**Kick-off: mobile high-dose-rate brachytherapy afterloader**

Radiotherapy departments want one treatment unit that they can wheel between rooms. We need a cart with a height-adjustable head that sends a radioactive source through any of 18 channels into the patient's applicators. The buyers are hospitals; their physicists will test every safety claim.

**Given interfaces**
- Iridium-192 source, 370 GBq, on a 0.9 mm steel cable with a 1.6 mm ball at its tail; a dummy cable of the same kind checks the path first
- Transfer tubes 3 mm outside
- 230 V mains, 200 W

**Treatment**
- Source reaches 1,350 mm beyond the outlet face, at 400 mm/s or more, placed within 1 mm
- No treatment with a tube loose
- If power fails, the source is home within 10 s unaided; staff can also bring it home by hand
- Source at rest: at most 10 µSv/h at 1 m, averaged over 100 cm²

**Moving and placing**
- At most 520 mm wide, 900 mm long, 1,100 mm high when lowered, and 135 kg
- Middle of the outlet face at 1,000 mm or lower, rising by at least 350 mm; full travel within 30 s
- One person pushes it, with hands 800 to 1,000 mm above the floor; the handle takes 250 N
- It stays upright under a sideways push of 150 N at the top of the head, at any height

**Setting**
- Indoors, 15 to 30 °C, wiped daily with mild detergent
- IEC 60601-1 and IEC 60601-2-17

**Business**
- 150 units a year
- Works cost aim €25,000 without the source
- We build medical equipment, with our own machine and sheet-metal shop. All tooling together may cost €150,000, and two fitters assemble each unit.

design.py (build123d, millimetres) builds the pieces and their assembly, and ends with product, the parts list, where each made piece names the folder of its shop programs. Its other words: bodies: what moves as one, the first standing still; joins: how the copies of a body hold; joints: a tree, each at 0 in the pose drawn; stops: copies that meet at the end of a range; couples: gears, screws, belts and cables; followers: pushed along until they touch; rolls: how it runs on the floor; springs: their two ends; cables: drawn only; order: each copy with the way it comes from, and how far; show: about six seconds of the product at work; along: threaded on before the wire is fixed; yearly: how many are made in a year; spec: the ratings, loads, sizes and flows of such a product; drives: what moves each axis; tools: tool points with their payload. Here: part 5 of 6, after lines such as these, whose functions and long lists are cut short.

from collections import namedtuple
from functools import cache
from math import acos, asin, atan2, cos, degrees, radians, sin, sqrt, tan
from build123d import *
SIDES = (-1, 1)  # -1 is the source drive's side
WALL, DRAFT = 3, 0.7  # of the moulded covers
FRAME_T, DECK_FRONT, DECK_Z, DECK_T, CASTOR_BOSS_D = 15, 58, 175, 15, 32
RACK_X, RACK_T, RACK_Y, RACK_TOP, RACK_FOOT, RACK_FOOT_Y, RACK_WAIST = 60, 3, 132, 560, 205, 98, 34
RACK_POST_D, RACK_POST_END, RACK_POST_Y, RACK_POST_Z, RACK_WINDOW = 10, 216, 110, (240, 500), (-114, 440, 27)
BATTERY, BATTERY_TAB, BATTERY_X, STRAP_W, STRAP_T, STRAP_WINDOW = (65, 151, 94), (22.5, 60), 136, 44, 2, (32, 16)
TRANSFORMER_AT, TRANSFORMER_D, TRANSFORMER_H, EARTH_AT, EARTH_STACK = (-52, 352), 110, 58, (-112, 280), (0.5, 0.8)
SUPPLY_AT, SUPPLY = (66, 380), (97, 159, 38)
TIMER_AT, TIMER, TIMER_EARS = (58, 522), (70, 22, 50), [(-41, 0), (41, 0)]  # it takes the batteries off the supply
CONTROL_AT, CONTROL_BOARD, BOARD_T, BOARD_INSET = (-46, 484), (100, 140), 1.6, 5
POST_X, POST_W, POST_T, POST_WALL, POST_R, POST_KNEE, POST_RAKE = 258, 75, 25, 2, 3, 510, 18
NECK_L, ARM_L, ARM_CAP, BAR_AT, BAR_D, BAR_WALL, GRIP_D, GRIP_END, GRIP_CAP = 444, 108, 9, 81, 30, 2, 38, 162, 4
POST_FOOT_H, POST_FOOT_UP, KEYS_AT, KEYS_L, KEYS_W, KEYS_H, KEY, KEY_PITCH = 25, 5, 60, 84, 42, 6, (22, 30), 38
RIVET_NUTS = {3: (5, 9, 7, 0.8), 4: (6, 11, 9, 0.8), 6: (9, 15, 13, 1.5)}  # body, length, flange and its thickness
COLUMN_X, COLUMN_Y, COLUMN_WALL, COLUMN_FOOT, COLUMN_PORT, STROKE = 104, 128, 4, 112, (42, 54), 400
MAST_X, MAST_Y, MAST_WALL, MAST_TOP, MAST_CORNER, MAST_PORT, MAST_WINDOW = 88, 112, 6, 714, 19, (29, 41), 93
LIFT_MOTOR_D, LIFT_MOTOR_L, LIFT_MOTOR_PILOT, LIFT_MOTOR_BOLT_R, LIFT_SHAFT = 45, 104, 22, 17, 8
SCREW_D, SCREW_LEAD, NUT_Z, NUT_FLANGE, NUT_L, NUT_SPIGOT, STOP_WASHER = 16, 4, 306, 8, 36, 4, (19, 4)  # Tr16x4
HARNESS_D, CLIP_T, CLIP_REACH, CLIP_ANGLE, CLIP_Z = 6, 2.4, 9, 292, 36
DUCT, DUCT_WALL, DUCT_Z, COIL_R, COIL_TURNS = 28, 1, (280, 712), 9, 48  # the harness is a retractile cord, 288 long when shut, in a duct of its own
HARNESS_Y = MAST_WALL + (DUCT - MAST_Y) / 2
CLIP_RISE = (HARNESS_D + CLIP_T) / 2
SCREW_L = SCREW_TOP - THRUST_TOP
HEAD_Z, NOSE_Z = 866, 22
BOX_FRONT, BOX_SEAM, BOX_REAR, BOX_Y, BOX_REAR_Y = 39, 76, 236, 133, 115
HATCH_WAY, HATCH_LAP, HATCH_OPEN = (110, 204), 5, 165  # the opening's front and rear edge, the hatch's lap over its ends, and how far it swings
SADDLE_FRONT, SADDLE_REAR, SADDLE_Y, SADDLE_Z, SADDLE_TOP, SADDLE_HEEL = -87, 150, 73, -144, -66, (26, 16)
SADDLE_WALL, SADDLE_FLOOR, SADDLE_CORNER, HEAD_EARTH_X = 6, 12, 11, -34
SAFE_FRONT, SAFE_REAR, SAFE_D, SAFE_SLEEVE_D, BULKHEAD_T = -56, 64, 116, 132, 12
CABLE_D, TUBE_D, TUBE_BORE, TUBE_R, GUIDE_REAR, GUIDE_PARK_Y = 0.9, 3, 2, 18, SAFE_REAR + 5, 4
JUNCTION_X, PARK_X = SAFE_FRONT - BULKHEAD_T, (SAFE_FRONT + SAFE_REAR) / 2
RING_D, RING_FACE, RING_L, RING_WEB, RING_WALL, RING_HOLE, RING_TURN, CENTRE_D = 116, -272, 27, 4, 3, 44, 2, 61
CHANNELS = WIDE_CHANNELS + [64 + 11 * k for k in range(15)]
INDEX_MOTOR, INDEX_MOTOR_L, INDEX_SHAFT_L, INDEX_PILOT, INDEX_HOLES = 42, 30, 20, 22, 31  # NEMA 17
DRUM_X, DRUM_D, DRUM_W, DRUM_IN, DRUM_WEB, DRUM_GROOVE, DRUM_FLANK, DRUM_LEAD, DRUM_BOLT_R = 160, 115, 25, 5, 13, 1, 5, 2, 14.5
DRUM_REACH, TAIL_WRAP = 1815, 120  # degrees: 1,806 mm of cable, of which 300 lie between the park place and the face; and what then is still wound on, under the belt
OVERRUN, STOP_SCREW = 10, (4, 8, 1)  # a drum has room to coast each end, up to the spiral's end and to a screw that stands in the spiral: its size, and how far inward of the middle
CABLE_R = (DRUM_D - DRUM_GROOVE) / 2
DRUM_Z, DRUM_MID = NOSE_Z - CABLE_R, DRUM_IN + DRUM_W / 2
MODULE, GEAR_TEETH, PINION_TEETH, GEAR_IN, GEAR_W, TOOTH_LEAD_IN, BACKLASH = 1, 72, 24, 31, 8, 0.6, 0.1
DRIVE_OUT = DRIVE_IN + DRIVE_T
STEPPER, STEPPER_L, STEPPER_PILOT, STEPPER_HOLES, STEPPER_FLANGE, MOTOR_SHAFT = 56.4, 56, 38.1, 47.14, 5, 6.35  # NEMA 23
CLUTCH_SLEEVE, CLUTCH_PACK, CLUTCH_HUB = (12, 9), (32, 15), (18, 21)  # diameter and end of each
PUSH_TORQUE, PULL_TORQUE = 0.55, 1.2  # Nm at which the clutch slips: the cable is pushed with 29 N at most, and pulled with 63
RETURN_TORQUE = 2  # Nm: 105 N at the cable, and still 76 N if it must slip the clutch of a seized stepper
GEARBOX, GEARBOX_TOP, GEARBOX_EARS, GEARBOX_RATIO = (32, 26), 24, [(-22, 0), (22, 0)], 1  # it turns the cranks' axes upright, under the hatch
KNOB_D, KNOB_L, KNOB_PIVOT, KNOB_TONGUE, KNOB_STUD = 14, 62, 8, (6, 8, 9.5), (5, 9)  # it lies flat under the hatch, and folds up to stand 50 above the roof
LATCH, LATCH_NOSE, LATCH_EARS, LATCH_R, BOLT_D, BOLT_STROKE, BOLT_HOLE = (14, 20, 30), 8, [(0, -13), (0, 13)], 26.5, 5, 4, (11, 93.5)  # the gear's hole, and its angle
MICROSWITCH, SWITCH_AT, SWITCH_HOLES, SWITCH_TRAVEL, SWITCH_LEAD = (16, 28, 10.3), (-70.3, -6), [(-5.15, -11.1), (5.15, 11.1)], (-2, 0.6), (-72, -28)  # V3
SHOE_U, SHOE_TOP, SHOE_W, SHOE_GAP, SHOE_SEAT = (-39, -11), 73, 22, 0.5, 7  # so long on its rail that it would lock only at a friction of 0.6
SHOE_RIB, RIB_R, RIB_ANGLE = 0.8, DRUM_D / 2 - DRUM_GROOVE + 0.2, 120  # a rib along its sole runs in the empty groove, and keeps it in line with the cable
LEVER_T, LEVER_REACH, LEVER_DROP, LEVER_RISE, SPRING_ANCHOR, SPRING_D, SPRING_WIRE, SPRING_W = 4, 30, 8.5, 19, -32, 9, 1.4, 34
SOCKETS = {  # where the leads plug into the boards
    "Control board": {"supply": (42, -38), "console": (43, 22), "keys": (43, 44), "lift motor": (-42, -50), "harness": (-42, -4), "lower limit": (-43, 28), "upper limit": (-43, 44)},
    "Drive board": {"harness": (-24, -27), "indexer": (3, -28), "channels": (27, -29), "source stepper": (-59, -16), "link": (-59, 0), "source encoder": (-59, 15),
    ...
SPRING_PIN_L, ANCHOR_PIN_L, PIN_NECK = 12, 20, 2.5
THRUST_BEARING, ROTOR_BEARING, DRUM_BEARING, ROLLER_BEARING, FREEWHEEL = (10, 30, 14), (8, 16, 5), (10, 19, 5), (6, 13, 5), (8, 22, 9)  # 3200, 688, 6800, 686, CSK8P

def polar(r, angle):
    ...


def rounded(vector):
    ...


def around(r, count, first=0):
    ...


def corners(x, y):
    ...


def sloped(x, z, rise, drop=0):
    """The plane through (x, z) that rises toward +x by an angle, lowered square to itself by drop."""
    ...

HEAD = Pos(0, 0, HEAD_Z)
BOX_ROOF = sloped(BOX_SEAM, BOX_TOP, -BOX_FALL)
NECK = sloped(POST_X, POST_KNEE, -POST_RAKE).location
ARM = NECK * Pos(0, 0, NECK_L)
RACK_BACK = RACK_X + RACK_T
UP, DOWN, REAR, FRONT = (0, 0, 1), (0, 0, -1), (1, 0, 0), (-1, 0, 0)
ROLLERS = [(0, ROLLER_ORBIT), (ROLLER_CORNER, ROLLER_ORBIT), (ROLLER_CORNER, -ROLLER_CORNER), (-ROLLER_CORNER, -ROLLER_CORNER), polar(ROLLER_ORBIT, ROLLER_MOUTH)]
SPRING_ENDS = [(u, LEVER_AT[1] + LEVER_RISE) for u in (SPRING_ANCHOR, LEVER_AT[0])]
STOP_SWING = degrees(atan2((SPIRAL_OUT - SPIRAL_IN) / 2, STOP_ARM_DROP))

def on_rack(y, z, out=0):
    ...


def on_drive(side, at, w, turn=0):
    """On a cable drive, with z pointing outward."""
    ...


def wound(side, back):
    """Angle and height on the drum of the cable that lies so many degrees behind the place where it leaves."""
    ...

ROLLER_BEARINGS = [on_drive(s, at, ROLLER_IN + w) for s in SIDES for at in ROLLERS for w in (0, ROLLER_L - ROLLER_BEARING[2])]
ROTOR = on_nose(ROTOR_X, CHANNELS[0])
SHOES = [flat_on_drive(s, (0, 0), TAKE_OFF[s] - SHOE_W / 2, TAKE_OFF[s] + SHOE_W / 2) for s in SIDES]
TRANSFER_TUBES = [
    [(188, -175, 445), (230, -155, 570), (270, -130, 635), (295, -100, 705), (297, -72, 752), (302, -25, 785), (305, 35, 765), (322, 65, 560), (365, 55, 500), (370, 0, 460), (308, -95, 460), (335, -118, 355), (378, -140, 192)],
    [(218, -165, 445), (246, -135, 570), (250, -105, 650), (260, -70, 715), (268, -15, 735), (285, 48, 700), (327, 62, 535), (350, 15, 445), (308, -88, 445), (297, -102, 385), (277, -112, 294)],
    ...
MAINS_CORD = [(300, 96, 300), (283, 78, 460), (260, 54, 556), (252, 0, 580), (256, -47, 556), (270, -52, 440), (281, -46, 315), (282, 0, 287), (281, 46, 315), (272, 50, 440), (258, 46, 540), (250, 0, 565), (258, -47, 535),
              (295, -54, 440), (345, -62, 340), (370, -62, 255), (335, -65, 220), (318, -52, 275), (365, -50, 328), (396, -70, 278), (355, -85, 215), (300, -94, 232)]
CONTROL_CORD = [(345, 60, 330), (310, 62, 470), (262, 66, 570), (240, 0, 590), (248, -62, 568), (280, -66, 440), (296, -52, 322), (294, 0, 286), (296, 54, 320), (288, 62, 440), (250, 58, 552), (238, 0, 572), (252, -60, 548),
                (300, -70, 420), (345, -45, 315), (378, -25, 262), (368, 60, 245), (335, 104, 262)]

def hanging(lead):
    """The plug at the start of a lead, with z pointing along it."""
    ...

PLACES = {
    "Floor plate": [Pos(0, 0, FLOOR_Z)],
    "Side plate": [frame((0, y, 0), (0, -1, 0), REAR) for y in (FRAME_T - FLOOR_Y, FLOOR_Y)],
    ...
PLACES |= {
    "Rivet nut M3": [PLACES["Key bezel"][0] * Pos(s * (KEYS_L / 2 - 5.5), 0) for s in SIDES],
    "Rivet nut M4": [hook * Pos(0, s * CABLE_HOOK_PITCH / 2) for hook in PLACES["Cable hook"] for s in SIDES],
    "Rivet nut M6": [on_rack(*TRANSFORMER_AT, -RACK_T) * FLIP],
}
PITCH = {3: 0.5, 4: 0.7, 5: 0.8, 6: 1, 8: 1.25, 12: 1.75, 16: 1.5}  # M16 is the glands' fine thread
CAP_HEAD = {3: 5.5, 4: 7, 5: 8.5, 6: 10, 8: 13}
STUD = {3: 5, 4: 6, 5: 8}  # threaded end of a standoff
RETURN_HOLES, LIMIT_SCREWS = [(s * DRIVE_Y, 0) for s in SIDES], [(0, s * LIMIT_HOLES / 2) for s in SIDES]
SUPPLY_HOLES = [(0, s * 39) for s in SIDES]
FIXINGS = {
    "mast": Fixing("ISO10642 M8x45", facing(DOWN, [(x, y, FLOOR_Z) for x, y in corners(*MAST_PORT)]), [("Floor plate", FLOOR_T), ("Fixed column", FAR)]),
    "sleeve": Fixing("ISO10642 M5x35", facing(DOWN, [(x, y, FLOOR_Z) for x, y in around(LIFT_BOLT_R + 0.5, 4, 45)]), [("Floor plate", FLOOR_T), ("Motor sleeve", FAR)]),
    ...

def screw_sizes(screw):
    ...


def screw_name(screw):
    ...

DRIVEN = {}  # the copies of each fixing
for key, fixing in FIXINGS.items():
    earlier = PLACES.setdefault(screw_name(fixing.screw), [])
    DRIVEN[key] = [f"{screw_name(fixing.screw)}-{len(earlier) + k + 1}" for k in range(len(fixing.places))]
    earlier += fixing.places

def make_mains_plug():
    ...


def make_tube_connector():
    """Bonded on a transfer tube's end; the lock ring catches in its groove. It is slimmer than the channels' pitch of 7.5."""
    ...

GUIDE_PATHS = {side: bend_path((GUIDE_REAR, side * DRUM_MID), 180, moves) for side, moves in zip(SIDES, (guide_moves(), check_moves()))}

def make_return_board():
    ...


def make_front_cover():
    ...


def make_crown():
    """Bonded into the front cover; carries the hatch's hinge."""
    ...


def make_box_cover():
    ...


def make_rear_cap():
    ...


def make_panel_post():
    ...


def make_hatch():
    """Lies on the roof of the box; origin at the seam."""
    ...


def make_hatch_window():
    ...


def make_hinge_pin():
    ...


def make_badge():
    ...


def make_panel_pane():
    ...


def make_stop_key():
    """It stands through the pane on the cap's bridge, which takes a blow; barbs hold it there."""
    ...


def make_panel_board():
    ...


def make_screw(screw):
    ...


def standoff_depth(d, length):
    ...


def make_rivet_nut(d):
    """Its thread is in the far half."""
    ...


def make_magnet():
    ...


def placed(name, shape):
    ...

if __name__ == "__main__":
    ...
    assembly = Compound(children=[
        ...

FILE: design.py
        *placed("Return board", make_return_board()),  # Return board
        *placed("Front cover", make_front_cover()),  # Front cover
        *placed("Crown", make_crown()),  # Crown
        *placed("Badge", make_badge()),  # Badge
        *placed("Box cover", make_box_cover()),  # Box cover
        *placed("Rear cap", make_rear_cap()),  # Rear cap
        *placed("Panel pane", make_panel_pane()),  # Panel pane
        *placed("Stop key", make_stop_key()),  # Stop key
        *placed("Panel post", make_panel_post()),  # Panel post
        *placed("Panel board", make_panel_board()),  # Panel board
        *placed("Hatch", make_hatch()),  # Hatch
        *placed("Hatch window", make_hatch_window()),  # Hatch window
        *placed("Hinge pin", make_hinge_pin()),  # Hinge pin
        *placed("Magnet", make_magnet()),  # Magnet
        *placed("Tube connector", make_tube_connector()),  # Tube connector
        *placed("Mains plug", make_mains_plug()),  # Mains plug
        *placed("Rivet nut M3", make_rivet_nut(3)),  # Rivet nut M3
        *placed("Rivet nut M4", make_rivet_nut(4)),  # Rivet nut M4
        *placed("Rivet nut M6", make_rivet_nut(6)),  # Rivet nut M6
        *placed("Countersunk screw M3x25", make_screw("ISO10642 M3x25")),  # Countersunk screw M3x25
        *placed("Countersunk screw M4x16", make_screw("ISO10642 M4x16")),  # Countersunk screw M4x16
        *placed("Countersunk screw M4x20", make_screw("ISO10642 M4x20")),  # Countersunk screw M4x20
        *placed("Countersunk screw M5x16", make_screw("ISO10642 M5x16")),  # Countersunk screw M5x16
        *placed("Countersunk screw M5x20", make_screw("ISO10642 M5x20")),  # Countersunk screw M5x20
        *placed("Countersunk screw M5x35", make_screw("ISO10642 M5x35")),  # Countersunk screw M5x35
        *placed("Countersunk screw M8x45", make_screw("ISO10642 M8x45")),  # Countersunk screw M8x45
        *placed("Set screw M3x3", make_screw("ISO4026 M3x3")),  # Set screw M3x3
        *placed("Set screw M4x6", make_screw("ISO4026 M4x6")),  # Set screw M4x6
        *placed("Set screw M4x8", make_screw("ISO4026 M4x8")),  # Set screw M4x8
        *placed("Cap screw M3x12", make_screw("ISO4762 M3x12")),  # Cap screw M3x12
        *placed("Cap screw M3x16", make_screw("ISO4762 M3x16")),  # Cap screw M3x16
        *placed("Cap screw M3x45", make_screw("ISO4762 M3x45")),  # Cap screw M3x45
        *placed("Cap screw M4x12", make_screw("ISO4762 M4x12")),  # Cap screw M4x12
        *placed("Cap screw M4x20", make_screw("ISO4762 M4x20")),  # Cap screw M4x20
        *placed("Cap screw M4x25", make_screw("ISO4762 M4x25")),  # Cap screw M4x25
        *placed("Cap screw M4x70", make_screw("ISO4762 M4x70")),  # Cap screw M4x70
        *placed("Cap screw M5x12", make_screw("ISO4762 M5x12")),  # Cap screw M5x12
        *placed("Cap screw M5x16", make_screw("ISO4762 M5x16")),  # Cap screw M5x16
        *placed("Cap screw M5x25", make_screw("ISO4762 M5x25")),  # Cap screw M5x25
        *placed("Cap screw M6x55", make_screw("ISO4762 M6x55")),  # Cap screw M6x55
        *placed("Cap screw M8x30", make_screw("ISO4762 M8x30")),  # Cap screw M8x30
        *placed("Cap screw M8x40", make_screw("ISO4762 M8x40")),  # Cap screw M8x40
        *placed("Button screw M3x5", make_screw("ISO7380 M3x5")),  # Button screw M3x5
        *placed("Button screw M3x6", make_screw("ISO7380 M3x6")),  # Button screw M3x6
        *placed("Button screw M3x8", make_screw("ISO7380 M3x8")),  # Button screw M3x8
        *placed("Button screw M3x12", make_screw("ISO7380 M3x12")),  # Button screw M3x12
        *placed("Button screw M4x8", make_screw("ISO7380 M4x8")),  # Button screw M4x8
        *placed("Button screw M4x10", make_screw("ISO7380 M4x10")),  # Button screw M4x10
        *placed("Button screw M4x16", make_screw("ISO7380 M4x16")),  # Button screw M4x16
        *placed("Button screw M5x12", make_screw("ISO7380 M5x12")),  # Button screw M5x12
        *placed("Tapping screw 2.9x9.5", make_screw("TAPPING 2.9x9.5")),  # Tapping screw 2.9x9.5
        *placed("Tapping screw 3.5x13", make_screw("TAPPING 3.5x13")),  # Tapping screw 3.5x13

        *placed("Tapping screw 3.5x25", make_screw("TAPPING 3.5x25")),  # Tapping screw 3.5x25
        *placed("Standoff M3x6", make_screw("standoff M3x6")),  # Standoff M3x6
        *placed("Standoff M3x10", make_screw("standoff M3x10")),  # Standoff M3x10
        *placed("Standoff M4x15", make_screw("standoff M4x15")),  # Standoff M4x15
        *placed("Standoff M4x27", make_screw("standoff M4x27")),  # Standoff M4x27
        *placed("Standoff M5x28", make_screw("standoff M5x28")),  # Standoff M5x28
    ])


# ================================================================ The product
LIGHT_GREY, GREY, CREAM, CHARCOAL, BLACK = "#dfe1e4 paint", "#a7a5b1 paint", "#f1e3c8 plastic", "#33353b paint", "#17181a paint"
STEEL, SHEET, FREE_STEEL, GEAR_STEEL, STAINLESS = "mild steel S235", "steel DC01", "free-cutting steel 11SMnPb30", "steel C45", "stainless steel 304"
ALUMINIUM, EXTRUSION, ACETAL = "aluminium 6061-T6", "aluminium 6063-T6", "acetal (POM)"
MADE = [  # material, finish, pieces
    (STEEL, CHARCOAL, ["Floor plate", "Side plate", "Rear wall", "Front wall", "Deck", "Front bar", "Castor boss"]),
    (STEEL, BLACK, ["Post", "Post foot", "Neck", "Arm", "Crossbar"]),
    (STEEL, "zinc steel", ["Axle spacer", "Safe sleeve", "Tension lever", "Stop arm", "Thrust cap"]),
    (SHEET, "zinc steel", ["Rack", "Battery strap"]),
    (FREE_STEEL, "zinc steel", ["Rack post", "Stop washer", "Motor sleeve", "Thrust housing", "Thrust collar", "Indexer pillar"]),
    (GEAR_STEEL, "blackened steel", ["Axle", "Drum gear", "Pinion", "Clutch pinion"]),
    ("tool steel O1", "steel", ["Stop peg"]),
    (STAINLESS, "stainless steel", ["Hook", "Guide tube", "Check tube", "Outlet tube", "Indexer tube", "Junction lid", "Tension spring"]),
    ("stainless steel 303", "stainless steel", ["Junction", "Channel plate", "Lock ring", "Centre cap", "Drum shaft", "Roller pin", "Tension pin", "Tube connector"]),
    (EXTRUSION, "aluminium", ["Fixed column", "Harness duct"]),
    (EXTRUSION, "#9a9ca4 paint", ["Heat sink"]),
    (EXTRUSION, "#121315 paint", ["Moving column"]),
    (ALUMINIUM, GREY, ["Saddle"]),
    (ALUMINIUM, "aluminium", ["Push tube", "Front bulkhead", "Rear bulkhead", "Side bar", "Indexer body", "Indexer rotor", "Drive plate", "Drum hub", "Roller"]),
    (ALUMINIUM, "aluminium", ["Drum"]),  # it measures the cable out, so it must not grow with warmth as a plastic would
    (ALUMINIUM, "#c9a227 paint", ["Source crank"]),
    (ALUMINIUM, "#121315 paint", ["Check crank"]),
    ("brass C360", "brass", ["Badge"]),
    (ACETAL, "white plastic", ["Slide pad", "Shoe"]),
    (ACETAL, "black plastic", ["Grip collar"]),
    ("ABS", "#ecd9ae plastic", ["Grip cap"]),
    ("rubber EPDM", "black rubber", ["Grip"]),
    ("silicone", "black rubber", ["Grip sheet"]),
    ("ABS V0", CREAM, ["Shell"]),
    ("PA12", "white plastic", ["Shell block", "Crank tray"]),
    ("ABS V0", LIGHT_GREY, ["Front cover", "Box cover"]),
    ("ABS V0", GREY, ["Chassis cover", "Pedestal top", "Rear housing", "Rear cap"]),
    ("ABS V0", CHARCOAL, ["Skirt"]),
    ("ABS", "black plastic", ["Panel post"]),
    ("PA12", LIGHT_GREY, ["Crown"]),
    ("PA12", GREY, ["Hatch"]),
    ("PA12", "#4d515c paint", ["Hub disc", "Inner disc"]),
    ("PA12", BLACK, ["Arm cap", "Key bezel", "Cable hook"]),
    ("acrylic", "#666b66 plastic", ["Hatch window"]),
    ("acrylic", "#5b4a70 plastic", ["Panel pane"]),
    ("FR4", "green plastic", ["Control board", "Drive board", "Return board", "Channel board", "Panel board"]),
]


def thread(d, start, end, male=False, pitch=None):
    return {"male": male, "d": d, "pitch": pitch or PITCH[d], "from": list(start), "to": list(end)}


def tapped_face(d, points, z0, z1):
    return [thread(d, (*at, z0), (*at, z1)) for at in points]


def unit(name, material, finish, grams, *threads):
    return {"bought": name, "material": material, "finish": finish, "grams": grams, **({"threads": list(threads)} if threads else {})}


WHEEL, CASTOR = "wheel 200 x 44, plain bore 20, grey rubber tyre, its web cored for a thread guard", "swivel castor 100 with total brake, stem M12"
LIFT_MOTOR, LEAD_SCREW = "DC motor 24 V 120 W with gearhead, 225 rpm, 3.6 Nm", "lead screw Tr16x4 with flange nut and safety nut"
STEPPER_MOTOR, INDEXER_MOTOR = "stepper motor NEMA 23, 24 V 2 A, 1.26 Nm", "hollow-shaft stepper motor NEMA 17, 24 V 1 A, 0.2 Nm"
RETURN_MOTOR, ENCODER = f"DC worm gearmotor 24 V 30 W, 140 rpm, not self-locking, with an electromagnetic slip clutch of {RETURN_TORQUE} Nm on its output", "optical kit encoder 5 V, 1000 lines, bore 10"
CRANK_GEARBOX, SPRAG = f"bevel gearbox {GEARBOX_RATIO} to 1, shafts 6.35 with a flat and 8 with a keyway, 3 Nm", "freewheel bearing CSK8P with sprags and a keyway, 8 x 22 x 9, 2.5 Nm"
FOLDING_HANDLE = f"fold-away revolving handle {KNOB_D} x {KNOB_L} with a spring detent, stud M{KNOB_STUD[0]}"
PARK_LATCH, PARK_SWITCH = "locking solenoid 24 V 4 W, spring applied, with a contact that opens when its bolt is shot", "microswitch V3 with pin plunger, 24 V 5 A, normally closed"
BOUGHT = {
    "Tyre": unit(WHEEL, "rubber", "#74797a rubber", 750),
    "Rim": unit(WHEEL, "PA6", "#8f949a plastic", 450),
    "Circlip": unit("circlip DIN 471, 20", "spring steel", "blackened steel", 2),
    "Castor stem": unit(CASTOR, "steel", "#9a9ca4 plastic", 180, thread(12, (0, 0, 0), (0, 0, 25), male=True)),
    "Castor fork": unit(CASTOR, "PA6", "#9a9ca4 plastic", 320),
    "Castor wheel": unit(CASTOR, "rubber", "#6c7176 rubber", 220),
    "Battery": unit("sealed lead battery 12 V 9 Ah", "ABS", "dark grey plastic", 2650),
    "Transformer": unit("medical isolating toroidal transformer 230 V 300 VA with thermal fuse", "copper", "black plastic", 2800),
    "Power supply": unit("medical power supply and charger 230 V to 27.6 V, 200 W, with battery cut-off", "aluminium", "aluminium", 650, *tapped_face(4, SUPPLY_HOLES, 0, 7)),
    "Battery relay": unit("off-delay timer relay, coil 230 V, set to 3 min, contact 30 V 16 A, in a case with lugs", "PC", "light grey plastic", 90),
    "Mains gland": {"bought": "GLAND M16", "finish": "black plastic"},
    "Mains switch": unit("two-pole rocker switch and circuit breaker 250 V 3 A", "PA6", "#1f6b4e plastic", 25),
    "Control socket": unit("round panel socket, 12 poles, keyed", "brass", "nickel", 45, thread(22, (0, 0, 0), (0, 0, -8), True, 1), thread(22, (0, 0, 3), (0, 0, 14), True, 1)),
    "Socket nut": unit("panel nut M22x1", "brass", "nickel", 8, thread(22, (0, 0, 0), (0, 0, 4), pitch=1)),
    "Gland nut": unit("lock nut M16x1.5", "PA6", "black plastic", 1.2, thread(16, (0, 0, 0), (0, 0, 4.5), pitch=1.5)),
    "Bonding pin": unit("equipotential pin DIN 42801, M6, with a Faston tab", "brass", "nickel", 9, thread(6, (0, 0, 0), (0, 0, -10), male=True)),
    "Bonding nut": unit("flange nut DIN 6923, M6", "steel", "zinc steel", 3.5, thread(6, (0, 0, 0), (0, 0, 6))),
    "Mains plug": unit("earthed mains plug 250 V 16 A", "PVC", "black plastic", 45),
    "Control plug": unit("round cable plug, 12 poles, keyed", "brass", "nickel", 70, thread(22, (0, 0, 4), (0, 0, 14), pitch=1)),
    "Lift key": unit("sealed push key 24 V, normally open", "PC", "#55585c plastic", 5),
    **{name: unit(f"inductive block sensor 24 V 200 mA, PNP, normally {rest}, 4 mm on all metals", "PBT", "black plastic", 15, *tapped_face(3, LIMIT_SCREWS, 0, 8))
       for name, rest in (("Limit sensor", "closed"), ("Top limit sensor", "open"))},
    "Lift motor": unit(LIFT_MOTOR, "steel", "blackened steel", 820, *tapped_face(4, around(LIFT_MOTOR_BOLT_R, 4, 45), 0, -10)),
    "Lift motor shaft": unit(LIFT_MOTOR, "steel", "steel", 30),
    "Coupling": unit("clamp coupling 8 to 8, 6 Nm", "aluminium", "aluminium", 35),
    "Lead screw": unit(LEAD_SCREW, "steel", "steel", 620, thread(10, (0, 0, -THRUST_BEARING[2]), (0, 0, -24), male=True, pitch=1), thread(5, (0, 0, SCREW_L), (0, 0, SCREW_L - 15))),
    "Lift nut": unit(LEAD_SCREW, "bronze", "bronze", 130),
    "Lock nut": {"bought": "ISO4035 M10x1"},
    **{f"Thrust {side} ring": unit("double-row angular contact ball bearing 3200, 10 x 30 x 14", "bearing steel", "steel", grams) for side, grams in (("outer", 36), ("inner", 15))},
    **{f"{name} {side} ring": {"bought": f"BEARING {number}"} for name, number in (("Rotor", 688), ("Drum", 6800), ("Roller", 686)) for side in ("outer", "inner")},
    **{name: unit(f"{part} shield half of sintered tungsten alloy, 17.6 g/cm3", "tungsten alloy", "dark steel", grams) for name, part, grams in (("Safe half", "lower", 11200), ("Safe top half", "upper", 11050))},
    "Reference lamp": {"bought": "LED 3", "finish": "clear"},
    "Reference sensor": unit("phototransistor, 3 mm", "epoxy", "black plastic", 0.2),
    "Radiation detector": unit("Geiger-Mueller probe 5 V with pulse output, stud M8", "aluminium", "aluminium", 30, thread(8, (0, 0, 0), (0, 0, -10), male=True)),
    "Indexer motor": unit(INDEXER_MOTOR, "steel", "blackened steel", 190, *tapped_face(3, corners(INDEX_HOLES / 2, INDEX_HOLES / 2), 0, -5.5)),
    "Indexer shaft": unit(INDEXER_MOTOR, "steel", "steel", 15),
    "Angle ring": unit("magnetic code ring, bore 20", "stainless steel", "stainless steel", 30),
    "Read head": unit("read head of an absolute ring encoder, 5 V, 16 bits", "PC", "black plastic", 8),
    "Ring seal": {"bought": "ORING 106x1.5", "finish": "black rubber"},
    "Stop pin": {"bought": "ISO2338 3x10"},
    "Plate dowel": {"bought": "ISO2338 3x10"},
    "Ring magnet": {"bought": "MAGNET 3x2"},
    "Tail ball": unit("steel ball 1.6, swaged on the cable", "steel", "steel", 0.02),
    "Tail magnet": unit("neodymium rod magnet 1.5 x 2", "neodymium magnet", "nickel", 0.03),
    "Shoe rail": {"bought": "ISO2338 6x50"},
    "Encoder": unit(ENCODER, "PC", "black plastic", 25),
    "Code wheel": unit(ENCODER, "aluminium", "aluminium", 5, thread(3, (8, 0, 5), (5, 0, 5))),
    "Stepper": unit(STEPPER_MOTOR, "steel", "blackened steel", 680),
    "Stepper shaft": unit(STEPPER_MOTOR, "steel", "steel", 20),
    **{f"{name} clutch": unit(f"slip clutch, bore 6.35, with a knurled sleeve of 12, {hand} hand, set to {PUSH_TORQUE} Nm one way and {PULL_TORQUE} Nm the other", "steel", "zinc steel", 55,
                              thread(4, (CLUTCH_HUB[0] / 2, 0, CLUTCH_HUB[1] - 3), (MOTOR_SHAFT / 2, 0, CLUTCH_HUB[1] - 3))) for name, hand in (("Source", "left"), ("Check", "right"))},
    "Return motor": unit(RETURN_MOTOR, "steel", "zinc steel", 600),
    "Return shaft": unit(RETURN_MOTOR, "steel", "steel", 20),
    "Crank gearbox": unit(CRANK_GEARBOX, "aluminium", "aluminium", 100),
    "Gearbox input": unit(CRANK_GEARBOX, "steel", "steel", 8),
    "Gearbox output": unit(CRANK_GEARBOX, "steel", "steel", 25),
    "Crank key": unit("parallel key DIN 6885 A, 2 x 2 x 7", "steel", "steel", 0.2),
    "Crank clip": unit("circlip DIN 471, 8", "spring steel", "blackened steel", 0.2),
    "Knob fork": unit(FOLDING_HANDLE, "steel", "zinc steel", 12, thread(KNOB_STUD[0], (0, 0, 0), (0, 0, -KNOB_STUD[1]), male=True)),
    "Crank knob": unit(FOLDING_HANDLE, "PA6", "black plastic", 20),
    **{f"Freewheel {side} ring": unit(SPRAG, "bearing steel", "steel", grams) for side, grams in (("outer", 10), ("inner", 5))},
    "Park latch": unit(PARK_LATCH, "steel", "zinc steel", 50),
    "Latch bolt": unit(PARK_LATCH, "steel", "steel", 8),
    "Park switch": unit(PARK_SWITCH, "PBT", "black plastic", 6),
    "Switch plunger": unit(PARK_SWITCH, "POM", "red plastic", 0.3),
    "Reserve pack": unit("NiMH pack 21.6 V 700 mAh with thermal fuse, in a case with lugs", "ABS", "dark grey plastic", 260),
    "Roller clip": {"bought": "DIN6799 5"},
    "Lever pivot": unit("shoulder screw 6 x 5, M5", "steel", "blackened steel", 5, thread(5, (0, 0, 0), (0, 0, 8), male=True)),
    "Spring pin": unit(f"grooved pin with neck DIN 1469, 3 x {SPRING_PIN_L}", "steel", "steel", 0.6),
    "Anchor pin": unit(f"grooved pin with neck DIN 1469, 3 x {ANCHOR_PIN_L}", "steel", "steel", 1.1),
    "Fuse link": unit("battery link with Faston sockets and blade fuse 32 V 15 A", "PA6", "#e2b21e plastic", 12),
    "Grommet": unit("grommet for a hole of 27 in 3 mm sheet", "rubber EPDM", "black rubber", 2),
    "Harness clip": unit("P-clip for a 6 mm cable", "PA6", "black plastic", 1),
    "Harness gland": {"bought": "GLAND M16", "finish": "black plastic"},
    "Earth nut": {"bought": "ISO4032 M4"},
    **{f"Rivet nut M{d}": unit(f"knurled blind rivet nut M{d}", "steel", "zinc steel", round(0.004 * body ** 2 * length, 1), thread(d, (0, 0, -0.45 * length), (0, 0, -length))) for d, (body, length, *_) in RIVET_NUTS.items()},
    "Earth lug": unit("ring cable lug M4 for the earth wires", "copper", "tin", 1.2),
    "Toothed washer": unit("toothed lock washer DIN 6798, M4", "spring steel", "zinc steel", 0.2),
    "Belt": unit("endless flat belt 20 x 2", "rubber", "#2f5d46 rubber", 40),
    "Stop key": unit("snap-in emergency stop key 24 V, normally closed", "PC", "#c0281e plastic", 6),
    "Hinge pin": unit("stainless pin 2 x 161", "stainless steel", "stainless steel", 4),
    "Magnet": {"bought": "MAGNET 10x3"},
}


def bought_screw(screw):
    kind, d, length = screw_sizes(screw)
    if kind != "standoff":
        return {"bought": screw, "finish": "stainless steel"}
    grams = round(0.005 * CAP_HEAD[d] ** 2 * length + 0.5, 1)
    return unit(f"hexagon spacer with stud, {screw.split()[1]}", "brass", "nickel", grams, thread(d, (0, 0, 0), (0, 0, -STUD[d]), male=True), thread(d, (0, 0, length), (0, 0, length - standoff_depth(d, length))))


PIECES = {name: {"folder": name.lower().replace(" ", "_").replace("check_crank", "source_crank"), "material": material, "finish": finish} for material, finish, names in MADE for name in names}
PIECES |= BOUGHT | {screw_name(fixing.screw): bought_screw(fixing.screw) for fixing in FIXINGS.values()}


def every(*names):
    return [f"{name}-{k + 1}" for name in names for k in range(len(PLACES[name]))]


def share(copies, k):
    """The first or the second half of a list of copies: the source drive's or the check drive's."""
    return copies[k * len(copies) // 2:(k + 1) * len(copies) // 2]


def of_drive(k, *names):
    return [copy for name in names for copy in share(every(name), k)]


def place_of(copy):
    name, number = copy.rsplit("-", 1)
    return PLACES[name][int(number) - 1]


def axis_of(copy, sign=1):
    return rounded(Plane(place_of(copy)).z_dir * sign)


# ---- Order of assembly
def put(copies, way=UP, travel=60, **more):
    return [{"put": copies if isinstance(copies, list) else [copies], "from": list(way), "travel": travel, **more}]


def axially(copies, travel=30, sign=1):
    """Each copy along its own axis."""
    ways = {}
    for copy in copies:
        ways.setdefault(tuple(axis_of(copy, sign)), []).append(copy)
    return [step for way, together in ways.items() for step in put(together, way, travel)]


def screws(*keys, half=None):
    steps = []
    for key in keys:
        kind, d, length = screw_sizes(FIXINGS[key].screw)
        steps += axially(DRIVEN[key] if half is None else share(DRIVEN[key], half), length + FIXINGS[key].well + 2)
    return steps


def group(name, first, *steps):
    return [{"group": name, "steps": [{"put": first if isinstance(first, list) else [first]}, *(step for some in steps for step in some)]}]


def fitted(name, way, travel, first, *steps):
    """A group that is built aside, and then put in."""
    return group(name, first, *steps) + put(f"@{name}", way, travel)


def geared(name, way, parts, k):
    """A motor or gearbox with the k-th pinion, which goes through its seat in the plate."""
    return fitted(name, way, 60, parts, put(f"Pinion-{k + 1}", [-v for v in way], 20), axially([DRIVEN["pinions"][k]], 12))


def roller(k):
    """With a bearing pressed in from each end."""
    rings = [every("Roller outer ring", "Roller inner ring")[2 * k + end::len(ROLLER_BEARINGS)] for end in (0, 1)]
    copy = f"Roller-{k + 1}"
    return fitted(f"roller {k + 1}", axis_of(copy, -1), 40, copy, put(rings[0], axis_of(copy, -1), 8), put(rings[1], axis_of(copy), 8))


def crank(k):
    name, n = ("source", "check")[k], k + 1
    return axially([f"Crank key-{n}"], 4) + fitted(
        f"{name} crank", UP, 15, f"{name.title()} crank-1", put(of_drive(k, "Freewheel outer ring", "Freewheel inner ring"), DOWN, 12), put(of_drive(k, "Knob fork", "Crank knob"), UP, 12),
    ) + [{"put": [f"Crank clip-{n}"], "in_place": "opened"}]


def cable_drive(k):
    """The drum goes in before the motors, so that their pinions meet its gear one at a time, and before its outer bearing, through whose seat a tube backs the inner one."""
    name, n = ("source", "check")[k], k + 1
    out, inward, (u, v) = (0, SIDES[k], 0), (0, -SIDES[k], 0), polar(3, RIB_ANGLE)
    bearings = list(zip(of_drive(k, "Drum outer ring"), of_drive(k, "Drum inner ring")))
    safeguards = put("Reserve pack-1", out, 20) + screws("reserve pack") if k else (
        geared("return motor", out, every("Return motor", "Return shaft"), 2) + put(every("Park latch", "Latch bolt"), out, 25) + put(every("Park switch", "Switch plunger"), FRONT, 25)
        + screws("return motor", "park latch", "park switch"))
    return fitted(
        f"{name} drive", REAR, 200, f"Drive plate-{n}",
        put(of_drive(k, "Roller pin", "Anchor pin"), inward, 20),
        fitted(f"{name} hub", out, 30, f"Drum hub-{n}", put(list(bearings[0]), inward, 12)),
        fitted(f"{name} stop", inward, 20, f"Stop arm-{n}", put(f"Stop peg-{n}", inward, 12)), put(of_drive(k, "Lever pivot")[1], inward, 15),
        fitted(f"{name} drum", inward, 70, f"Drum shaft-{n}", put(f"Drum gear-{n}", inward, 25),
               fitted(f"{name} reel", inward, 25, f"Drum-{n}", screws("stop screws", half=k)), screws("drums", half=k), axially([f"Tail magnet-{n}"], 6), axially([f"Tail ball-{n}"], 4)),
        put(list(bearings[1]), out, 25), put(f"Code wheel-{n}", out, 25), screws("code wheels", half=k), put(f"Encoder-{n}", out, 25), screws("hubs", half=k),
        [{"put": [f"Shoe-{n}"], "path": [rounded((u, 0, v)), [0, -40 * SIDES[k], 0]]}], put(of_drive(k, "Shoe rail"), out, DRIVE_OUT),
        fitted(f"{name} stepper", out, 60, of_drive(k, "Stepper", "Stepper shaft"),
               fitted(f"{name} clutch", inward, 25, f"{name.title()} clutch-1", put(f"Clutch pinion-{n}", inward, 12)), screws("clutches", half=k)), screws("steppers", half=k),
        geared(f"{name} gearbox", out, of_drive(k, "Crank gearbox", "Gearbox input", "Gearbox output"), k), screws("crank gearbox", half=k), safeguards,
        fitted(f"{name} lever", inward, 50, f"Tension lever-{n}", put(of_drive(k, "Tension pin", "Spring pin"), inward, 12)),
        put(of_drive(k, "Lever pivot")[0], inward, 15), *(roller(k * len(ROLLERS) + j) for j in range(len(ROLLERS))), put(of_drive(k, "Roller clip"), FRONT, 8),
        [{"put": [f"Belt-{n}"], "in_place": "wound"}], put(f"Tension spring-{n}", UP, 15),
    )


BASE_STEPS = [
    [{"put": ["Floor plate-1"]}], put(every("Side plate")), put(every("Rear wall", "Front wall"), travel=120), put("Deck-1"), put(every("Castor boss"), DOWN), put("Front bar-1"),
    fitted("lift drive", UP, 130, "Motor sleeve-1", put(every("Lift motor", "Lift motor shaft"), DOWN, 150), screws("lift motor"),
           fitted("spindle", UP, 40, every("Lead screw", "Lift nut"), put("Stop washer-1"), screws("stop washer"), put("Push tube-1", UP, 420), screws("nut"), put("Thrust collar-1", DOWN, 50), put("Thrust cap-1", DOWN, 45),
                  put(every("Thrust outer ring", "Thrust inner ring"), DOWN, 40), put("Thrust housing-1", DOWN, 60), put("Lock nut-1", DOWN, 40), put("Coupling-1", DOWN, 35)),
           screws("thrust"), axially(every("Harness clip"), 10), screws("harness clip")),
    screws("sleeve"),
    fitted("mast", UP, 660, "Fixed column-1", put("Harness duct-1", UP, 450), put("Limit sensor-1", DOWN, 250), put("Top limit sensor-1", UP, 40), screws("limit sensors"), axially(every("Slide pad"), 10)), screws("mast"),
    put("Heat sink-1", DOWN, 20), screws("sink", "cover posts"),
    *(put(of_drive(k, "Castor stem", "Castor fork", "Castor wheel"), DOWN, 30) for k in (0, 1)),
    put("Axle-1", (0, -1, 0), 400), axially(every("Axle spacer"), 90),
    fitted("chassis", UP, 720, "Chassis cover-1", put("Skirt-1")), screws("cover"), axially(every("Hook")), screws("hooks"),
    *(fitted(f"wheel {k + 1}", (0, s, 0), 50, of_drive(k, "Rim", "Tyre"), put(f"Inner disc-{k + 1}", (0, -s, 0), 20), screws("inner discs", half=k))
      + [{"put": [f"Circlip-{k + 1}"], "in_place": "opened"}] for k, s in enumerate(SIDES)),
    axially(every("Hub disc"), 20),
    fitted("rack", UP, 60, "Rack-1", put(every("Rivet nut M6"), FRONT), put(every("Rack post", "Grommet") + ["Toothed washer-1"], REAR), put("Earth lug-1", REAR),
           screws("rack posts", "earth"), put("Earth nut-1", FRONT, 10)), screws("rack"),
    *([{"put": [battery], "path": [[back, 0, 0], [0, 0, 40], [180, 0, 0]]}] for battery, back in zip(every("Battery"), (BATTERY[0], 1))), put("Battery strap-1", UP, 400), screws("strap", "control posts"),
    put(every("Transformer", "Power supply", "Battery relay", "Control board"), REAR, 160), screws("transformer", "supply", "battery relay", "control board"), put("Fuse link-1", UP, 15),
    put("Moving column-1", UP, 620),
    fitted("shell", UP, 560, "Shell-1", put(every("Shell block"), REAR, 90), put("Pedestal top-1")), screws("shell"),
]
HEAD_STEPS = [
    screws("column front"), put("Saddle-1"), screws("column", "push tube"), put(["Harness gland-1", "Toothed washer-2"]), put("Earth lug-2"), screws("head earth"),
    fitted("head frame", UP, 80, "Rear bulkhead-1", cable_drive(0), cable_drive(1), screws("drive plates", "drive posts"), put(every("Drive board", "Return board"), REAR), screws("drive board", "return board"),
           fitted("safe", FRONT, 90, "Safe half-1", put(every("Guide tube", "Check tube"), UP, 10), put("Safe top half-1"), put("Safe sleeve-1", FRONT, 150)), screws("safe rear"),
           fitted("outlet", FRONT, 20, "Front bulkhead-1", put("Junction-1", FRONT), screws("junction"), put("Outlet tube-1", UP, 10), put("Junction lid-1", UP, 10), screws("junction lid"),
                  put("Reference lamp-1", UP, 8), put("Reference sensor-1", DOWN, 8), put("Radiation detector-1", FRONT, 15), put(every("Indexer pillar"), FRONT, 10), screws("pillars")),
           screws("safe front"), axially(every("Side bar")[:1]), axially(every("Side bar")[1:], sign=-1), screws("Front bulkhead bars", "Rear bulkhead bars", "badge posts", "roof posts"),
           put("Crank tray-1", UP, 40), screws("tray"), crank(0), crank(1)),
    screws("Front bulkhead foot", "Rear bulkhead foot"),
    fitted("indexer body", FRONT, 70, "Indexer body-1", put(every("Indexer motor", "Indexer shaft"), REAR, 30), screws("indexer motor"), put("Read head-1", FRONT, 100), screws("read head"),
           put(every("Plate dowel"), FRONT, 10)), screws("indexer"),
    fitted("rotor", FRONT, 110, "Indexer rotor-1", put("Indexer tube-1", rounded(Plane(ROTOR).x_dir), 50), put("Angle ring-1", REAR, 15)), axially(DRIVEN["rotor"], 55),
    fitted("face", FRONT, 20, "Channel plate-1", put(every("Rotor outer ring", "Rotor inner ring"), REAR, 10), put("Stop pin-1", FRONT, 12), put("Ring seal-1", FRONT, 25)),
    screws("channel plate"), put("Grip sheet-1", FRONT, 15), put("Channel board-1", FRONT, 15), screws("channel board"),
    fitted("lock", FRONT, 30, "Lock ring-1", put("Ring magnet-1", REAR, 30)), put("Centre cap-1", FRONT, 10), screws("centre cap"),
    fitted("nose", FRONT, 360, "Front cover-1", put("Crown-1", rounded(sloped(0, 0, DRAFT).x_dir), 70)), axially(every("Badge")), screws("badges"),
    fitted("box", REAR, 200, "Box cover-1", axially(every("Magnet")[:2], 8, -1)), screws("roof"),
    fitted("rear cap", rounded(BOX_ROOF.x_dir), 40, "Rear cap-1", axially(every("Panel pane")), axially(every("Stop key")), axially(every("Panel post"), 8, -1), axially(every("Panel board"), 15, -1), screws("panel board")),
    screws("cap"),
    fitted("hatch", UP, 20, "Hatch-1", axially(every("Hatch window")), axially(every("Magnet")[2:], 8, -1)), put("Hinge pin-1", (0, -1, 0), 170),
]
HOUSING_STEPS = [  # with the handle unbolted, it draws off to the rear for batteries and fuses, wherever the lift stands; its leads have loops for that
    fitted("housing", REAR, 150, "Rear housing-1", axially(every("Mains gland", "Mains switch", "Control socket", "Bonding pin")), axially(every("Gland nut", "Socket nut", "Bonding nut"), 15)),
    screws("housing"), axially(["Control plug-1"]),
]
ALONG_ARM = rounded(Plane(ARM).x_dir)
HANDLE_STEPS = [
    group("handle", "Post-1", put("Post foot-1", DOWN, 30), axially(every("Neck")), put("Arm-1", ALONG_ARM), put("Crossbar-1", axis_of("Arm-1", -1), 30),
           axially(every("Grip collar"), 130), axially(every("Grip"), 100), axially(every("Grip cap"), 15), put("Arm cap-1", ALONG_ARM, 15), axially(every("Rivet nut M3", "Rivet nut M4"), 15),
           axially(every("Key bezel")), screws("bezel"), axially(every("Lift key"), 10), axially(every("Cable hook")), screws("cable hooks")),
    [{"put": ["@handle"], "path": [[0, 0, 40], [150, 0, 40]]}], screws("post"), put(every("Tube connector", "Mains plug") + ["Control plug-2"], REAR, 200),
]
ORDER = [step for steps in BASE_STEPS + HEAD_STEPS + HOUSING_STEPS + HANDLE_STEPS for step in steps]


def copies_in(steps):
    return [copy for step in steps for copy in (copies_in(step["steps"]) if "group" in step else step["put"]) if not copy.startswith("@")]


# ---- Bodies and joints
BODIES, JOINTS, COUPLES, SPRINGS, STOPS = {"cart": []}, [], [], [], []


def joint(kind, name, on, copies, axis, at=None, **more):
    """A body of these copies that moves about or along the first one's axis."""
    BODIES[name] = copies
    JOINTS.append({"name": name, "type": kind, "on": on, "moves": name, "at": rounded(at or place_of(copies[0]).position), "axis": list(axis), **more})


def hinge(*body, **more):
    joint("hinge", *body, **more)


def slide(*body, **more):
    joint("slide", *body, **more)


ACROSS, DRUM_RANGE, GEAR_RATIO = (0, -1, 0), [-OVERRUN, DRUM_REACH + OVERRUN], GEAR_TEETH / PINION_TEETH
JOINTS.append({"name": "lift", "type": "slide", "on": "cart", "moves": "head", "at": [0, 0, HEAD_Z + SADDLE_Z], "axis": list(UP), "range": [0, STROKE]})
STOPS += [{"joint": "lift", "at": end, "between": ["Lift nut-1", stop]} for end, stop in ((0, "Thrust collar-1"), (STROKE, "Stop washer-1"))]
hinge("lift screw", "cart", every("Lead screw", "Coupling", "Lift motor shaft", "Lock nut", "Thrust inner ring", "Thrust collar", "Stop washer") + DRIVEN["stop washer"], DOWN)
COUPLES.append({"follows": "lift screw", "drive": "lift", "ratio": 360 / SCREW_LEAD, "between": ["Lead screw-1", "Lift nut-1"], "unit": True})
for k, name in enumerate(("source", "check")):
    n, drum = k + 1, f"{name} drum"
    hinge(drum, "head", of_drive(k, "Drum", "Drum gear", "Drum shaft", "Drum inner ring", "Code wheel", "Tail ball", "Tail magnet") + [copy for key in ("drums", "stop screws", "code wheels") for copy in share(DRIVEN[key], k)],
          ACROSS, range=DRUM_RANGE, **({} if k else {"after": {"park latch": BOLT_STROKE}}))
    hinge(f"{name} stop", "head", [f"Stop arm-{n}", f"Stop peg-{n}"], ACROSS)
    COUPLES.append({"follows": f"{name} stop", "drive": drum, "ratio": 2 * SIDES[k] * STOP_SWING / DRUM_REACH, "between": [f"Stop peg-{n}", f"Drum-{n}"]})
    ends = (f"Drum-{n}", DRIVEN["stop screws"][k])[::-SIDES[k]]  # the check drum's peg runs the other way: it parks at the screw
    STOPS += [{"joint": drum, "at": end, "between": [stop, f"Stop peg-{n}"]} for end, stop in zip(DRUM_RANGE, ends)]
    slide(f"{name} shoe", "head", [f"Shoe-{n}"], (0, 1, 0), range=[round(end * DRUM_LEAD / 360, 3) for end in DRUM_RANGE])
    COUPLES.append({"follows": f"{name} shoe", "drive": drum, "ratio": DRUM_LEAD / 360, "between": [f"Shoe-{n}", f"Drum-{n}"]})
    hinge(f"{name} pinion", "head", [f"Clutch pinion-{n}", f"{name.title()} clutch-1", f"Stepper shaft-{n}", DRIVEN["clutches"][k]], ACROSS)
    COUPLES.append({"follows": f"{name} pinion", "drive": drum, "ratio": -GEAR_RATIO, "between": [f"Clutch pinion-{n}", f"Drum gear-{n}"]})
    hinge(f"{name} crank pinion", "head", [f"Pinion-{n}", f"Gearbox input-{n}", DRIVEN["pinions"][k]], ACROSS)
    COUPLES.append({"follows": f"{name} crank pinion", "drive": drum, "ratio": -GEAR_RATIO, "between": [f"Pinion-{n}", f"Drum gear-{n}"]})
    hinge(f"{name} crank shaft", "head", of_drive(k, "Gearbox output", "Freewheel inner ring", "Crank key", "Crank clip"), UP)
    COUPLES.append({"follows": f"{name} crank shaft", "drive": f"{name} crank pinion", "ratio": SIDES[k] / GEARBOX_RATIO, "between": of_drive(k, "Gearbox output", "Gearbox input"), "unit": True})
    # The sprags take the shaft along when the crank winds in; turned the other way, it runs free.
    hinge(f"{name} crank", f"{name} crank shaft", [f"{name.title()} crank-1", *of_drive(k, "Knob fork", "Freewheel outer ring")], UP, holds_by=of_drive(k, "Freewheel outer ring", "Freewheel inner ring"))
    hinge(f"{name} knob", f"{name} crank", [f"Crank knob-{n}"], ACROSS, range=[0, 90], after={"hatch": HATCH_OPEN}, holds_by=of_drive(k, "Knob fork", "Crank knob"))
    for j, copy in enumerate(of_drive(k, "Roller")):
        hinge(f"{name} roller {j + 1}", "head", [copy, *of_drive(k, "Roller outer ring")[2 * j:2 * j + 2]], ACROSS)
        COUPLES.append({"follows": f"{name} roller {j + 1}", "drive": drum, "between": [copy, f"Drum-{n}"], "belt": f"Belt-{n}", "crossed": True})
    ends = [rounded(on_drive(SIDES[k], at, SPRING_W).position) for at in SPRING_ENDS]
    SPRINGS.append({"copy": f"Tension spring-{n}", "from": ["head", ends[0]], "to": ["head", ends[1]]})
hinge("return pinion", "head", ["Pinion-3", "Return shaft-1", DRIVEN["pinions"][2]], ACROSS)
COUPLES.append({"follows": "return pinion", "drive": "source drum", "ratio": -GEAR_RATIO, "between": ["Pinion-3", "Drum gear-1"]})
slide("park latch", "head", ["Latch bolt-1"], ACROSS, range=[0, BOLT_STROKE])
slide("park switch", "head", ["Switch plunger-1"], FRONT, range=list(SWITCH_TRAVEL))
hinge("indexer", "head", every("Indexer rotor", "Indexer tube", "Indexer shaft", "Rotor inner ring", "Angle ring") + DRIVEN["rotor"], REAR, range=[0, CHANNELS[-1] - CHANNELS[0]])
# The ring reaches its stop only if every connector is home; the greased O-ring keeps it there.
hinge("lock ring", "head", every("Lock ring", "Ring magnet"), REAR, range=[0, RING_TURN], holds_by=["Ring seal-1", "Lock ring-1"])
hinge("hatch", "head", every("Hatch", "Hatch window") + every("Magnet")[2:], ACROSS, place_of("Hinge pin-1").position, range=[0, HATCH_OPEN], holds_by="hand")  # magnets keep it shut, and its weight open
for k, side in enumerate(("left", "right")):
    hinge(f"{side} wheel", "cart", of_drive(k, "Rim", "Tyre", "Hub disc", "Inner disc") + share(DRIVEN["inner discs"], k), ACROSS)
    hinge(f"{side} swivel", "cart", [f"Castor fork-{k + 1}"], UP)
    hinge(f"{side} castor", f"{side} swivel", [f"Castor wheel-{k + 1}"], axis_of("Castor wheel-1"))
for name, copy in (("mains plug", "Mains plug-1"), ("console plug", "Control plug-2")):  # they hang on their cords
    hinge(name, "cart", [copy], axis_of(copy), slack=True)
TURNING = {copy for copies in BODIES.values() for copy in copies}
BODIES["head"] = every("Moving column", "Push tube", "Lift nut") + DRIVEN["nut"] + [copy for steps in HEAD_STEPS for copy in copies_in(steps) if copy not in TURNING]


def joined(how, *pairs):
    return [[a, b, how] for firsts, seconds in pairs for a, b in zip(firsts, seconds * len(firsts) if len(seconds) == 1 else seconds)]


def onto(name, *others):
    return every(name), every(*others)


CRANKS = ("Source crank", "Check crank")
JOINS = (

    joined("weld", onto("Side plate", "Floor plate"), onto("Rear wall", "Floor plate"), onto("Side plate", "Rear wall"), onto("Side plate", "Deck"), onto("Rear wall", "Deck"), onto("Castor boss", "Deck"),
           onto("Front wall", "Floor plate"), onto("Side plate", "Front wall"),
           onto("Side plate", "Front bar"), onto("Post foot", "Post"), onto("Neck", "Post"), onto("Arm", "Neck"), onto("Crossbar", "Arm"))
    + joined("press", onto("Slide pad", "Fixed column"), onto("Grip collar", "Crossbar"), onto("Grip", "Crossbar"), onto("Tension pin", "Tension lever"), onto("Stop peg", "Stop arm"), onto("Stop pin", "Channel plate"),
             onto("Freewheel outer ring", *CRANKS), (every("Roller outer ring"), [copy for copy in every("Roller") for _ in SIDES]), onto("Clutch pinion", "Source clutch", "Check clutch"),
             onto("Thrust inner ring", "Lead screw"), onto("Thrust collar", "Lead screw"), onto("Rotor inner ring", "Indexer rotor"), onto("Rotor outer ring", "Channel plate"), onto("Plate dowel", "Indexer body"),
             *((of_drive(k, a), [f"{b}-{k + 1}"]) for k in (0, 1) for a, b in (("Roller pin", "Drive plate"), ("Shoe rail", "Drive plate"), ("Drum outer ring", "Drum hub"), ("Drum inner ring", "Drum shaft"))),
             onto("Anchor pin", "Drive plate"), onto("Spring pin", "Tension lever"), (2 * every("Fuse link"), every("Battery")))  # the link's Faston sockets grip by their spring
    + joined("glue", onto("Shell block", "Shell"), onto("Pedestal top", "Shell"), onto("Harness duct", "Fixed column"), onto("Arm cap", "Arm"), onto("Lift key", "Key bezel"),
             onto("Reference lamp", "Junction lid"), onto("Reference sensor", "Junction"), onto("Outlet tube", "Junction"), onto("Indexer tube", "Indexer rotor"), onto("Angle ring", "Indexer rotor"),
             onto("Tail magnet", "Drum"), onto("Ring magnet", "Lock ring"), onto("Hatch window", "Hatch"),
             onto("Panel pane", "Rear cap"), onto("Panel post", "Rear cap"), onto("Crown", "Front cover"), onto("Hinge pin", "Crown"), onto("Grip cap", "Crossbar"),
             onto("Skirt", "Chassis cover"), (every("Magnet"), 2 * every("Box cover") + 2 * every("Hatch")))
    + joined("glue", (DRIVEN["stop washer"] + every("Lock nut"), every("Lead screw")), onto("Castor stem", "Castor boss"), onto("Knob fork", *CRANKS), (DRIVEN["stop screws"], every("Drum")),
             (DRIVEN["pinions"], every("Pinion")), (DRIVEN["clutches"], every("Source clutch", "Check clutch")), (DRIVEN["code wheels"], every("Code wheel")), (DRIVEN["rotor"], every("Indexer rotor")),
             *(pair for k in (0, 1) for pair in ((share(DRIVEN["drums"], k), of_drive(k, "Drum shaft")), (of_drive(k, "Lever pivot"), of_drive(k, "Drive plate")))))
    + joined("clamp", onto("Coupling", "Lead screw"), onto("Coupling", "Lift motor shaft"))
    + joined("magnet", onto("Tail ball", "Tail magnet"))
    + joined("snap", onto("Mains switch", "Rear housing"), onto("Stop key", "Rear cap"), onto("Hub disc", "Rim"))
    + joined("crimp", onto("Rivet nut M3", "Arm"), (every("Rivet nut M4"), 2 * every("Neck") + 2 * every("Post")), onto("Rivet nut M6", "Rack"))
)


# ---- Leads
def lead(d, finish, cart=(), head=(), plug=("", ())):
    """A cable from its loose plug through points on the cart, and on through points on the head."""
    stops = [(body, Vector(p)) for body, points in (plug, ("cart", cart), ("head", head)) for p in points]
    ways = [b - a for (_, a), (_, b) in zip(stops, stops[1:])]
    ways = [(a + b).normalized() for a, b in zip(ways[:1] + ways, ways + ways[-1:])]
    return {"d": d, "finish": finish, "through": [[body, rounded(p), rounded(way)] for (body, p), way in zip(stops, ways)]}


def on(place, *points):
    return [(place * Pos(*p)).position for p in points]


def socket(board, name, rise=18, pin=0):
    """Down into a socket of a board, so far from its middle."""
    x, y = SOCKETS[board][name]
    return on(PLACES[board][0], *((x + pin, y, BOARD_T * (rise > 0) + z) for z in (rise, rise / 18)))


def aloft(*points):
    return on(HEAD, *points)


def to_control(name, d, *points):
    return lead(d, GREY_LEAD, [*points, *socket("Control board", name, 26)])


def to_drive(name, d, *points, pin=0):
    return lead(d, GREY_LEAD, head=[*points, *socket("Drive board", name, pin=pin)])


def to_return(name, d, *points, pin=0):
    return lead(d, GREY_LEAD, head=[*points, *socket("Return board", name, 14, pin)])


def from_mast(dy, dz):
    """From the window at the mast's foot up through that of the rack."""
    y, z = RACK_WINDOW[0] + dy, RACK_WINDOW[1] + dz
    return [(dy, -MAST_Y / 2 - 2, MAST_WINDOW + dz), (dy, -85 + dz, MAST_WINDOW + 6), (12 + dy, -104 + dz, 150), (22 + dz, y, 380), (RACK_X - 12, y, z - 3), (RACK_BACK + 14, y, z)]


def from_nose(y, dz):
    """Through both bulkheads, under the safe and the drums."""
    return aloft((JUNCTION_X - 18, y, -52 + dz), (SAFE_FRONT + 4, y, -60 + dz), (30, y, -98 + dz), (BOX_SEAM + 4, y, -110 + dz * 0.6), (DRUM_X, y, -111 + dz * 0.6), (BOX_REAR - 4, y, -108 + dz / 2), (BOX_REAR + 26, y, -100 + dz))


def source_cable(side):
    """From its tail on the drum to its capsule, halfway through the safe."""
    turns = on(PLACES["Drum"][side > 0], *((*polar(CABLE_R, angle), z) for angle, z in (wound(side, back) for back in range(DRUM_REACH + TAIL_WRAP + 15, -1, -15))))
    guide = [(x, y, NOSE_Z) for x, y, _ in (GUIDE_PATHS[side] @ (k / 48) for k in range(49)) if x > PARK_X - 2]
    cable = lead(CABLE_D, "stainless steel", head=[*turns, *through_shoe(side, SHOE_U[1], *SHOE_WAY), *aloft((BULKHEAD_WAY[0][0], side * DRUM_MID, NOSE_Z), *guide)])
    return cable | {"through": cable["through"][1:]}


def through_shoe(side, *us):
    return on(SHOES[side > 0], *((u, CABLE_R, SHOE_W / 2) for u in us))


def nylon_guide(side, name):
    """Carries the pushed cable from the moving shoe to the guide tube, and slides in the bulkhead's hole."""
    return lead(TUBE_D, "white plastic", head=aloft(*((x, side * y, NOSE_Z) for x, y, _ in BULKHEAD_WAY)), plug=(f"{name} shoe", through_shoe(side, *SHOE_WAY)))


SHOE_WAY = [SHOE_U[0] + along for along in (SHOE_SEAT, 0, -3)]
BULKHEAD_WAY = [(x, DRUM_MID, 0) for x in (BOX_SEAM + 3, BOX_SEAM, GUIDE_REAR + 0.5)]
ENCODER_WAY = {-1: [(13, 13, 78), (26, 24, 74.5), (52, 33, 76)], 1: [(13, 13, 82), (40, 30, 84)]}  # behind the return motor; over the reserve pack
GREY_LEAD, BLACK_LEAD = "#b9b6a8 plastic", "black rubber"
GLAND, SWITCH, CLIP, (LUG, HEAD_LUG) = PLACES["Mains gland"][0], PLACES["Mains switch"][0], PLACES["Harness clip"][0], PLACES["Earth lug"]
TOROID, TERMINALS = on_rack(*TRANSFORMER_AT), on_rack(*SUPPLY_AT) * Pos(0, SUPPLY[1] / 2 - 7, 21)
RELAY_TERMINALS = on_rack(*TIMER_AT) * Pos(0, -TIMER[1] / 2, 36)
TABS = [(place * Pos(s * BATTERY_TAB[0], BATTERY_TAB[1], BATTERY[2] + 5)).position for s, place in zip(SIDES, PLACES["Battery"])]
COIL = [Vector(*polar(COIL_R, 90 * k - 90)) + (0, HARNESS_Y, DUCT_Z[0] + 12 + 2.1 * k) for k in range(4 * COIL_TURNS + 1)]
COIL_MIDDLE = [(0, HARNESS_Y, COIL[2 * COIL_TURNS].Z + z) for z in (-7, -2, 2, 7)]
UP_THE_MAST = ([*from_mast(5, 3)[::-1], (5, -47, 98), (7, -41, 115), *on(CLIP, *((CLIP_REACH, y, CLIP_RISE) for y in (30, 6, -6, -16))), (8, -40, DUCT_Z[0] - 6), *COIL[:2 * COIL_TURNS - 6], *COIL_MIDDLE[:2]],
               [*COIL_MIDDLE[2:], *COIL[2 * COIL_TURNS + 7:], *aloft(*((0, HARNESS_Y, SADDLE_Z + z) for z in (-12, SADDLE_FLOOR, SADDLE_FLOOR + 27)))])

# Rails: mains 230 V 3 A, from the cord through switch and breaker and the isolating transformer to the supply. 24 V 8 A from the supply, with a fuse each for lift, head and logic on the
# control board; the two batteries, with a fuse between them, float on the supply, which cuts them off when they are flat. 5 V 0.5 A from a converter on the control board, and from one on the drive board.
# The batteries' plus lead runs through the battery relay, whose coil lies on the supply's mains terminals: 3 minutes after switch or plug has cut the mains, with the source long home, it opens, and all is off.
# Reserve 21.6 V 2.6 A, from a pack in the head, lead "reserve": it feeds only the return board, which also takes 24 V by the lead "link".
# Lift motor, 5 A, lead "lift motor": two reversing relays, the stop relay's contact in series, and a MOSFET, which starts it softly and cuts it at 1.3 times its running current, read on a shunt by an amplifier.
# The limit sensors feed the reversing relays' coils, leads "lower limit" and "upper limit": the lower is normally closed and opens as the nut comes before it, the upper is normally open and held shut by the push tube,
# so both feed in mid-stroke, and a broken lead stops its way. Lift keys: inputs, lead "keys". At rest the relays short the motor, which holds the screw through its gearhead.
# Harness: 24 V 4 A, data and the stop loop to the drive board, and earth to the saddle. Source and check stepper, 2 A, and indexer, 1 A: a TMC5160 module of 3 A each, on their leads.
# Return motor with its clutch, 1 A and 2.6 A when that slips, and buzzer: the resting contact of the return board's relay, until both park switch and latch contact have opened; no transistor or chip lies in that circuit. Park latch: its working contact.
# Drum encoders, indexer angle, reference, detector, channels and the lock ring's sensor: inputs of the drive board, each on its lead.
# Stop key, lead "panel": it opens the loop that holds every relay, and the control board's keeps it open until the console resets it. The head's relays also drop if its processor stops pulsing. There are no fans.
CABLES = [
    *(lead(3, "#e2bf6a plastic", [*on(hanging(tube), (0, 0, 26), (0, 0, 50)), *tube[1:-1], *on(hanging(tube[::-1]), (0, 0, 50), (0, 0, 26))]) for tube in TRANSFER_TUBES),
    lead(8, BLACK_LEAD, [*MAINS_CORD[1:], *on(GLAND, (0, 0, 36), (0, 0, 20), (0, 0, -10))], plug=("mains plug", on(hanging(MAINS_CORD), (0, 0, 60), (0, 0, 80)))),
    lead(9, GREY_LEAD, [*CONTROL_CORD[1:], *on(PLACES["Control plug"][0], (0, 0, 74), (0, 0, 60), (0, 0, 40))], plug=("console plug", on(hanging(CONTROL_CORD), (0, 0, 40), (0, 0, 62)))),
    *(lead(2.4, colour, [*on(GLAND, (0, y, -10), (10, 2 * y, -20), (38, 3 * y, -24)), *on(SWITCH, (-14, 3 * y, -36), (-6, 3 * y, -24))]) for y, colour in ((-2, "brown plastic"), (2, "blue plastic"))),
    lead(2.4, "#9bb52e plastic", [*on(GLAND, (-2, 0, -10), (0, -6, -20)), (205, -92, 290), (196, -96, 400), (165, -102, 430), (140, -108, 390), (110, -116, 322), *on(LUG, (-1.3, 28, 8), (-1.3, 15, 3))]),
    lead(2.4, "#9bb52e plastic", [*on(LUG, (1.3, 15, 3), (1.3, 32, 12), (2, 40, 45)), (135, -60, 330), (130, 20, 440), *on(TERMINALS, (-32, 8, 22), (-32, 0, 0))]),
    *(lead(2.4, colour, [*on(SWITCH, (6, 3 * y, -24), (10, 3 * y, -40)), (190, 3 * y - 66, 440), (168, 3 * y - 70, 470), (150, 3 * y - 78, 420), *on(TOROID, (3 * y - 30, 0, TRANSFORMER_H + 25), (3 * y - 30, 0, TRANSFORMER_H))]) for y, colour in ((-2, "brown plastic"), (2, "blue plastic"))),
    *(lead(2.4, colour, [*on(TOROID, (30, 3 * y, TRANSFORMER_H), (36, 10 + 3 * y, TRANSFORMER_H + 18)), (125, 34 + 2 * y, 440), *on(TERMINALS, (2 * y - 18, 8, 22), (2 * y - 18, 0, 0))]) for y, colour in ((-2, "brown plastic"), (2, "blue plastic"))),
    lead(2.4, "#9bb52e plastic", [*on(PLACES["Bonding pin"][0], (0, 0, -15), (6, 0, -32)), (190, 76, 440), (168, 70, 490), (135, 48, 486), *on(TERMINALS, (-38, 8, 22), (-38, 0, 0))]),
    to_control("supply", 5, *on(TERMINALS, (10, 0, 0), (6, 6, 22)), (118, 30, 462)),
    *(lead(2.4, colour, [tab, tab + (0, 14, 1), (112 + 40 * k, 84 + 4 * k, 297), (120 + 8 * k, 88 + 4 * k, 330), (116 + 4 * k, 88 + 6 * k, 440), *end])
      for k, (tab, colour, end) in enumerate(zip(TABS, ("black plastic", "red plastic"), (on(TERMINALS, (22, 8, 22), (22, 0, 0)), on(RELAY_TERMINALS, (29, -16, 6), (28, 0, 0)))))),
    *(lead(2.4, colour, [*on(RELAY_TERMINALS, (x, 0, 0), (x, -16, 4)), *on(TERMINALS, (to, 12, 18), (to, 0, 0))]) for x, to, colour in ((20, 30, "red plastic"), (-18, -22, "brown plastic"), (-10, -14, "blue plastic"))),
    to_control("console", 6, *on(PLACES["Control socket"][0], (0, 0, -18), (14, 0, -26)), (208, 62, 330), (200, 40, 480), (170, 24, 420), (150, 12, 450), (128, 2, 500)),
    to_control("keys", 4, *on(ARM, (KEYS_AT + 8, 0, POST_T / 2 + 2), (KEYS_AT + 2.5, 0, POST_T / 2 + 1.5), (KEYS_AT, 0, POST_T / 2 - 2), (KEYS_AT - 14, 0, 2), (16, 0, 0)), *on(NECK, (0, 0, NECK_L - 16), (0, 0, 20)), (POST_X, 0, POST_KNEE - 20), (POST_X, 0, 230),
               (POST_X, 0, DECK_Z - 2), (242, 0, DECK_Z - 18), (226, 0, DECK_Z - 2), (226, 0, 230), (215, 0, 420), (135, -2, 508)),
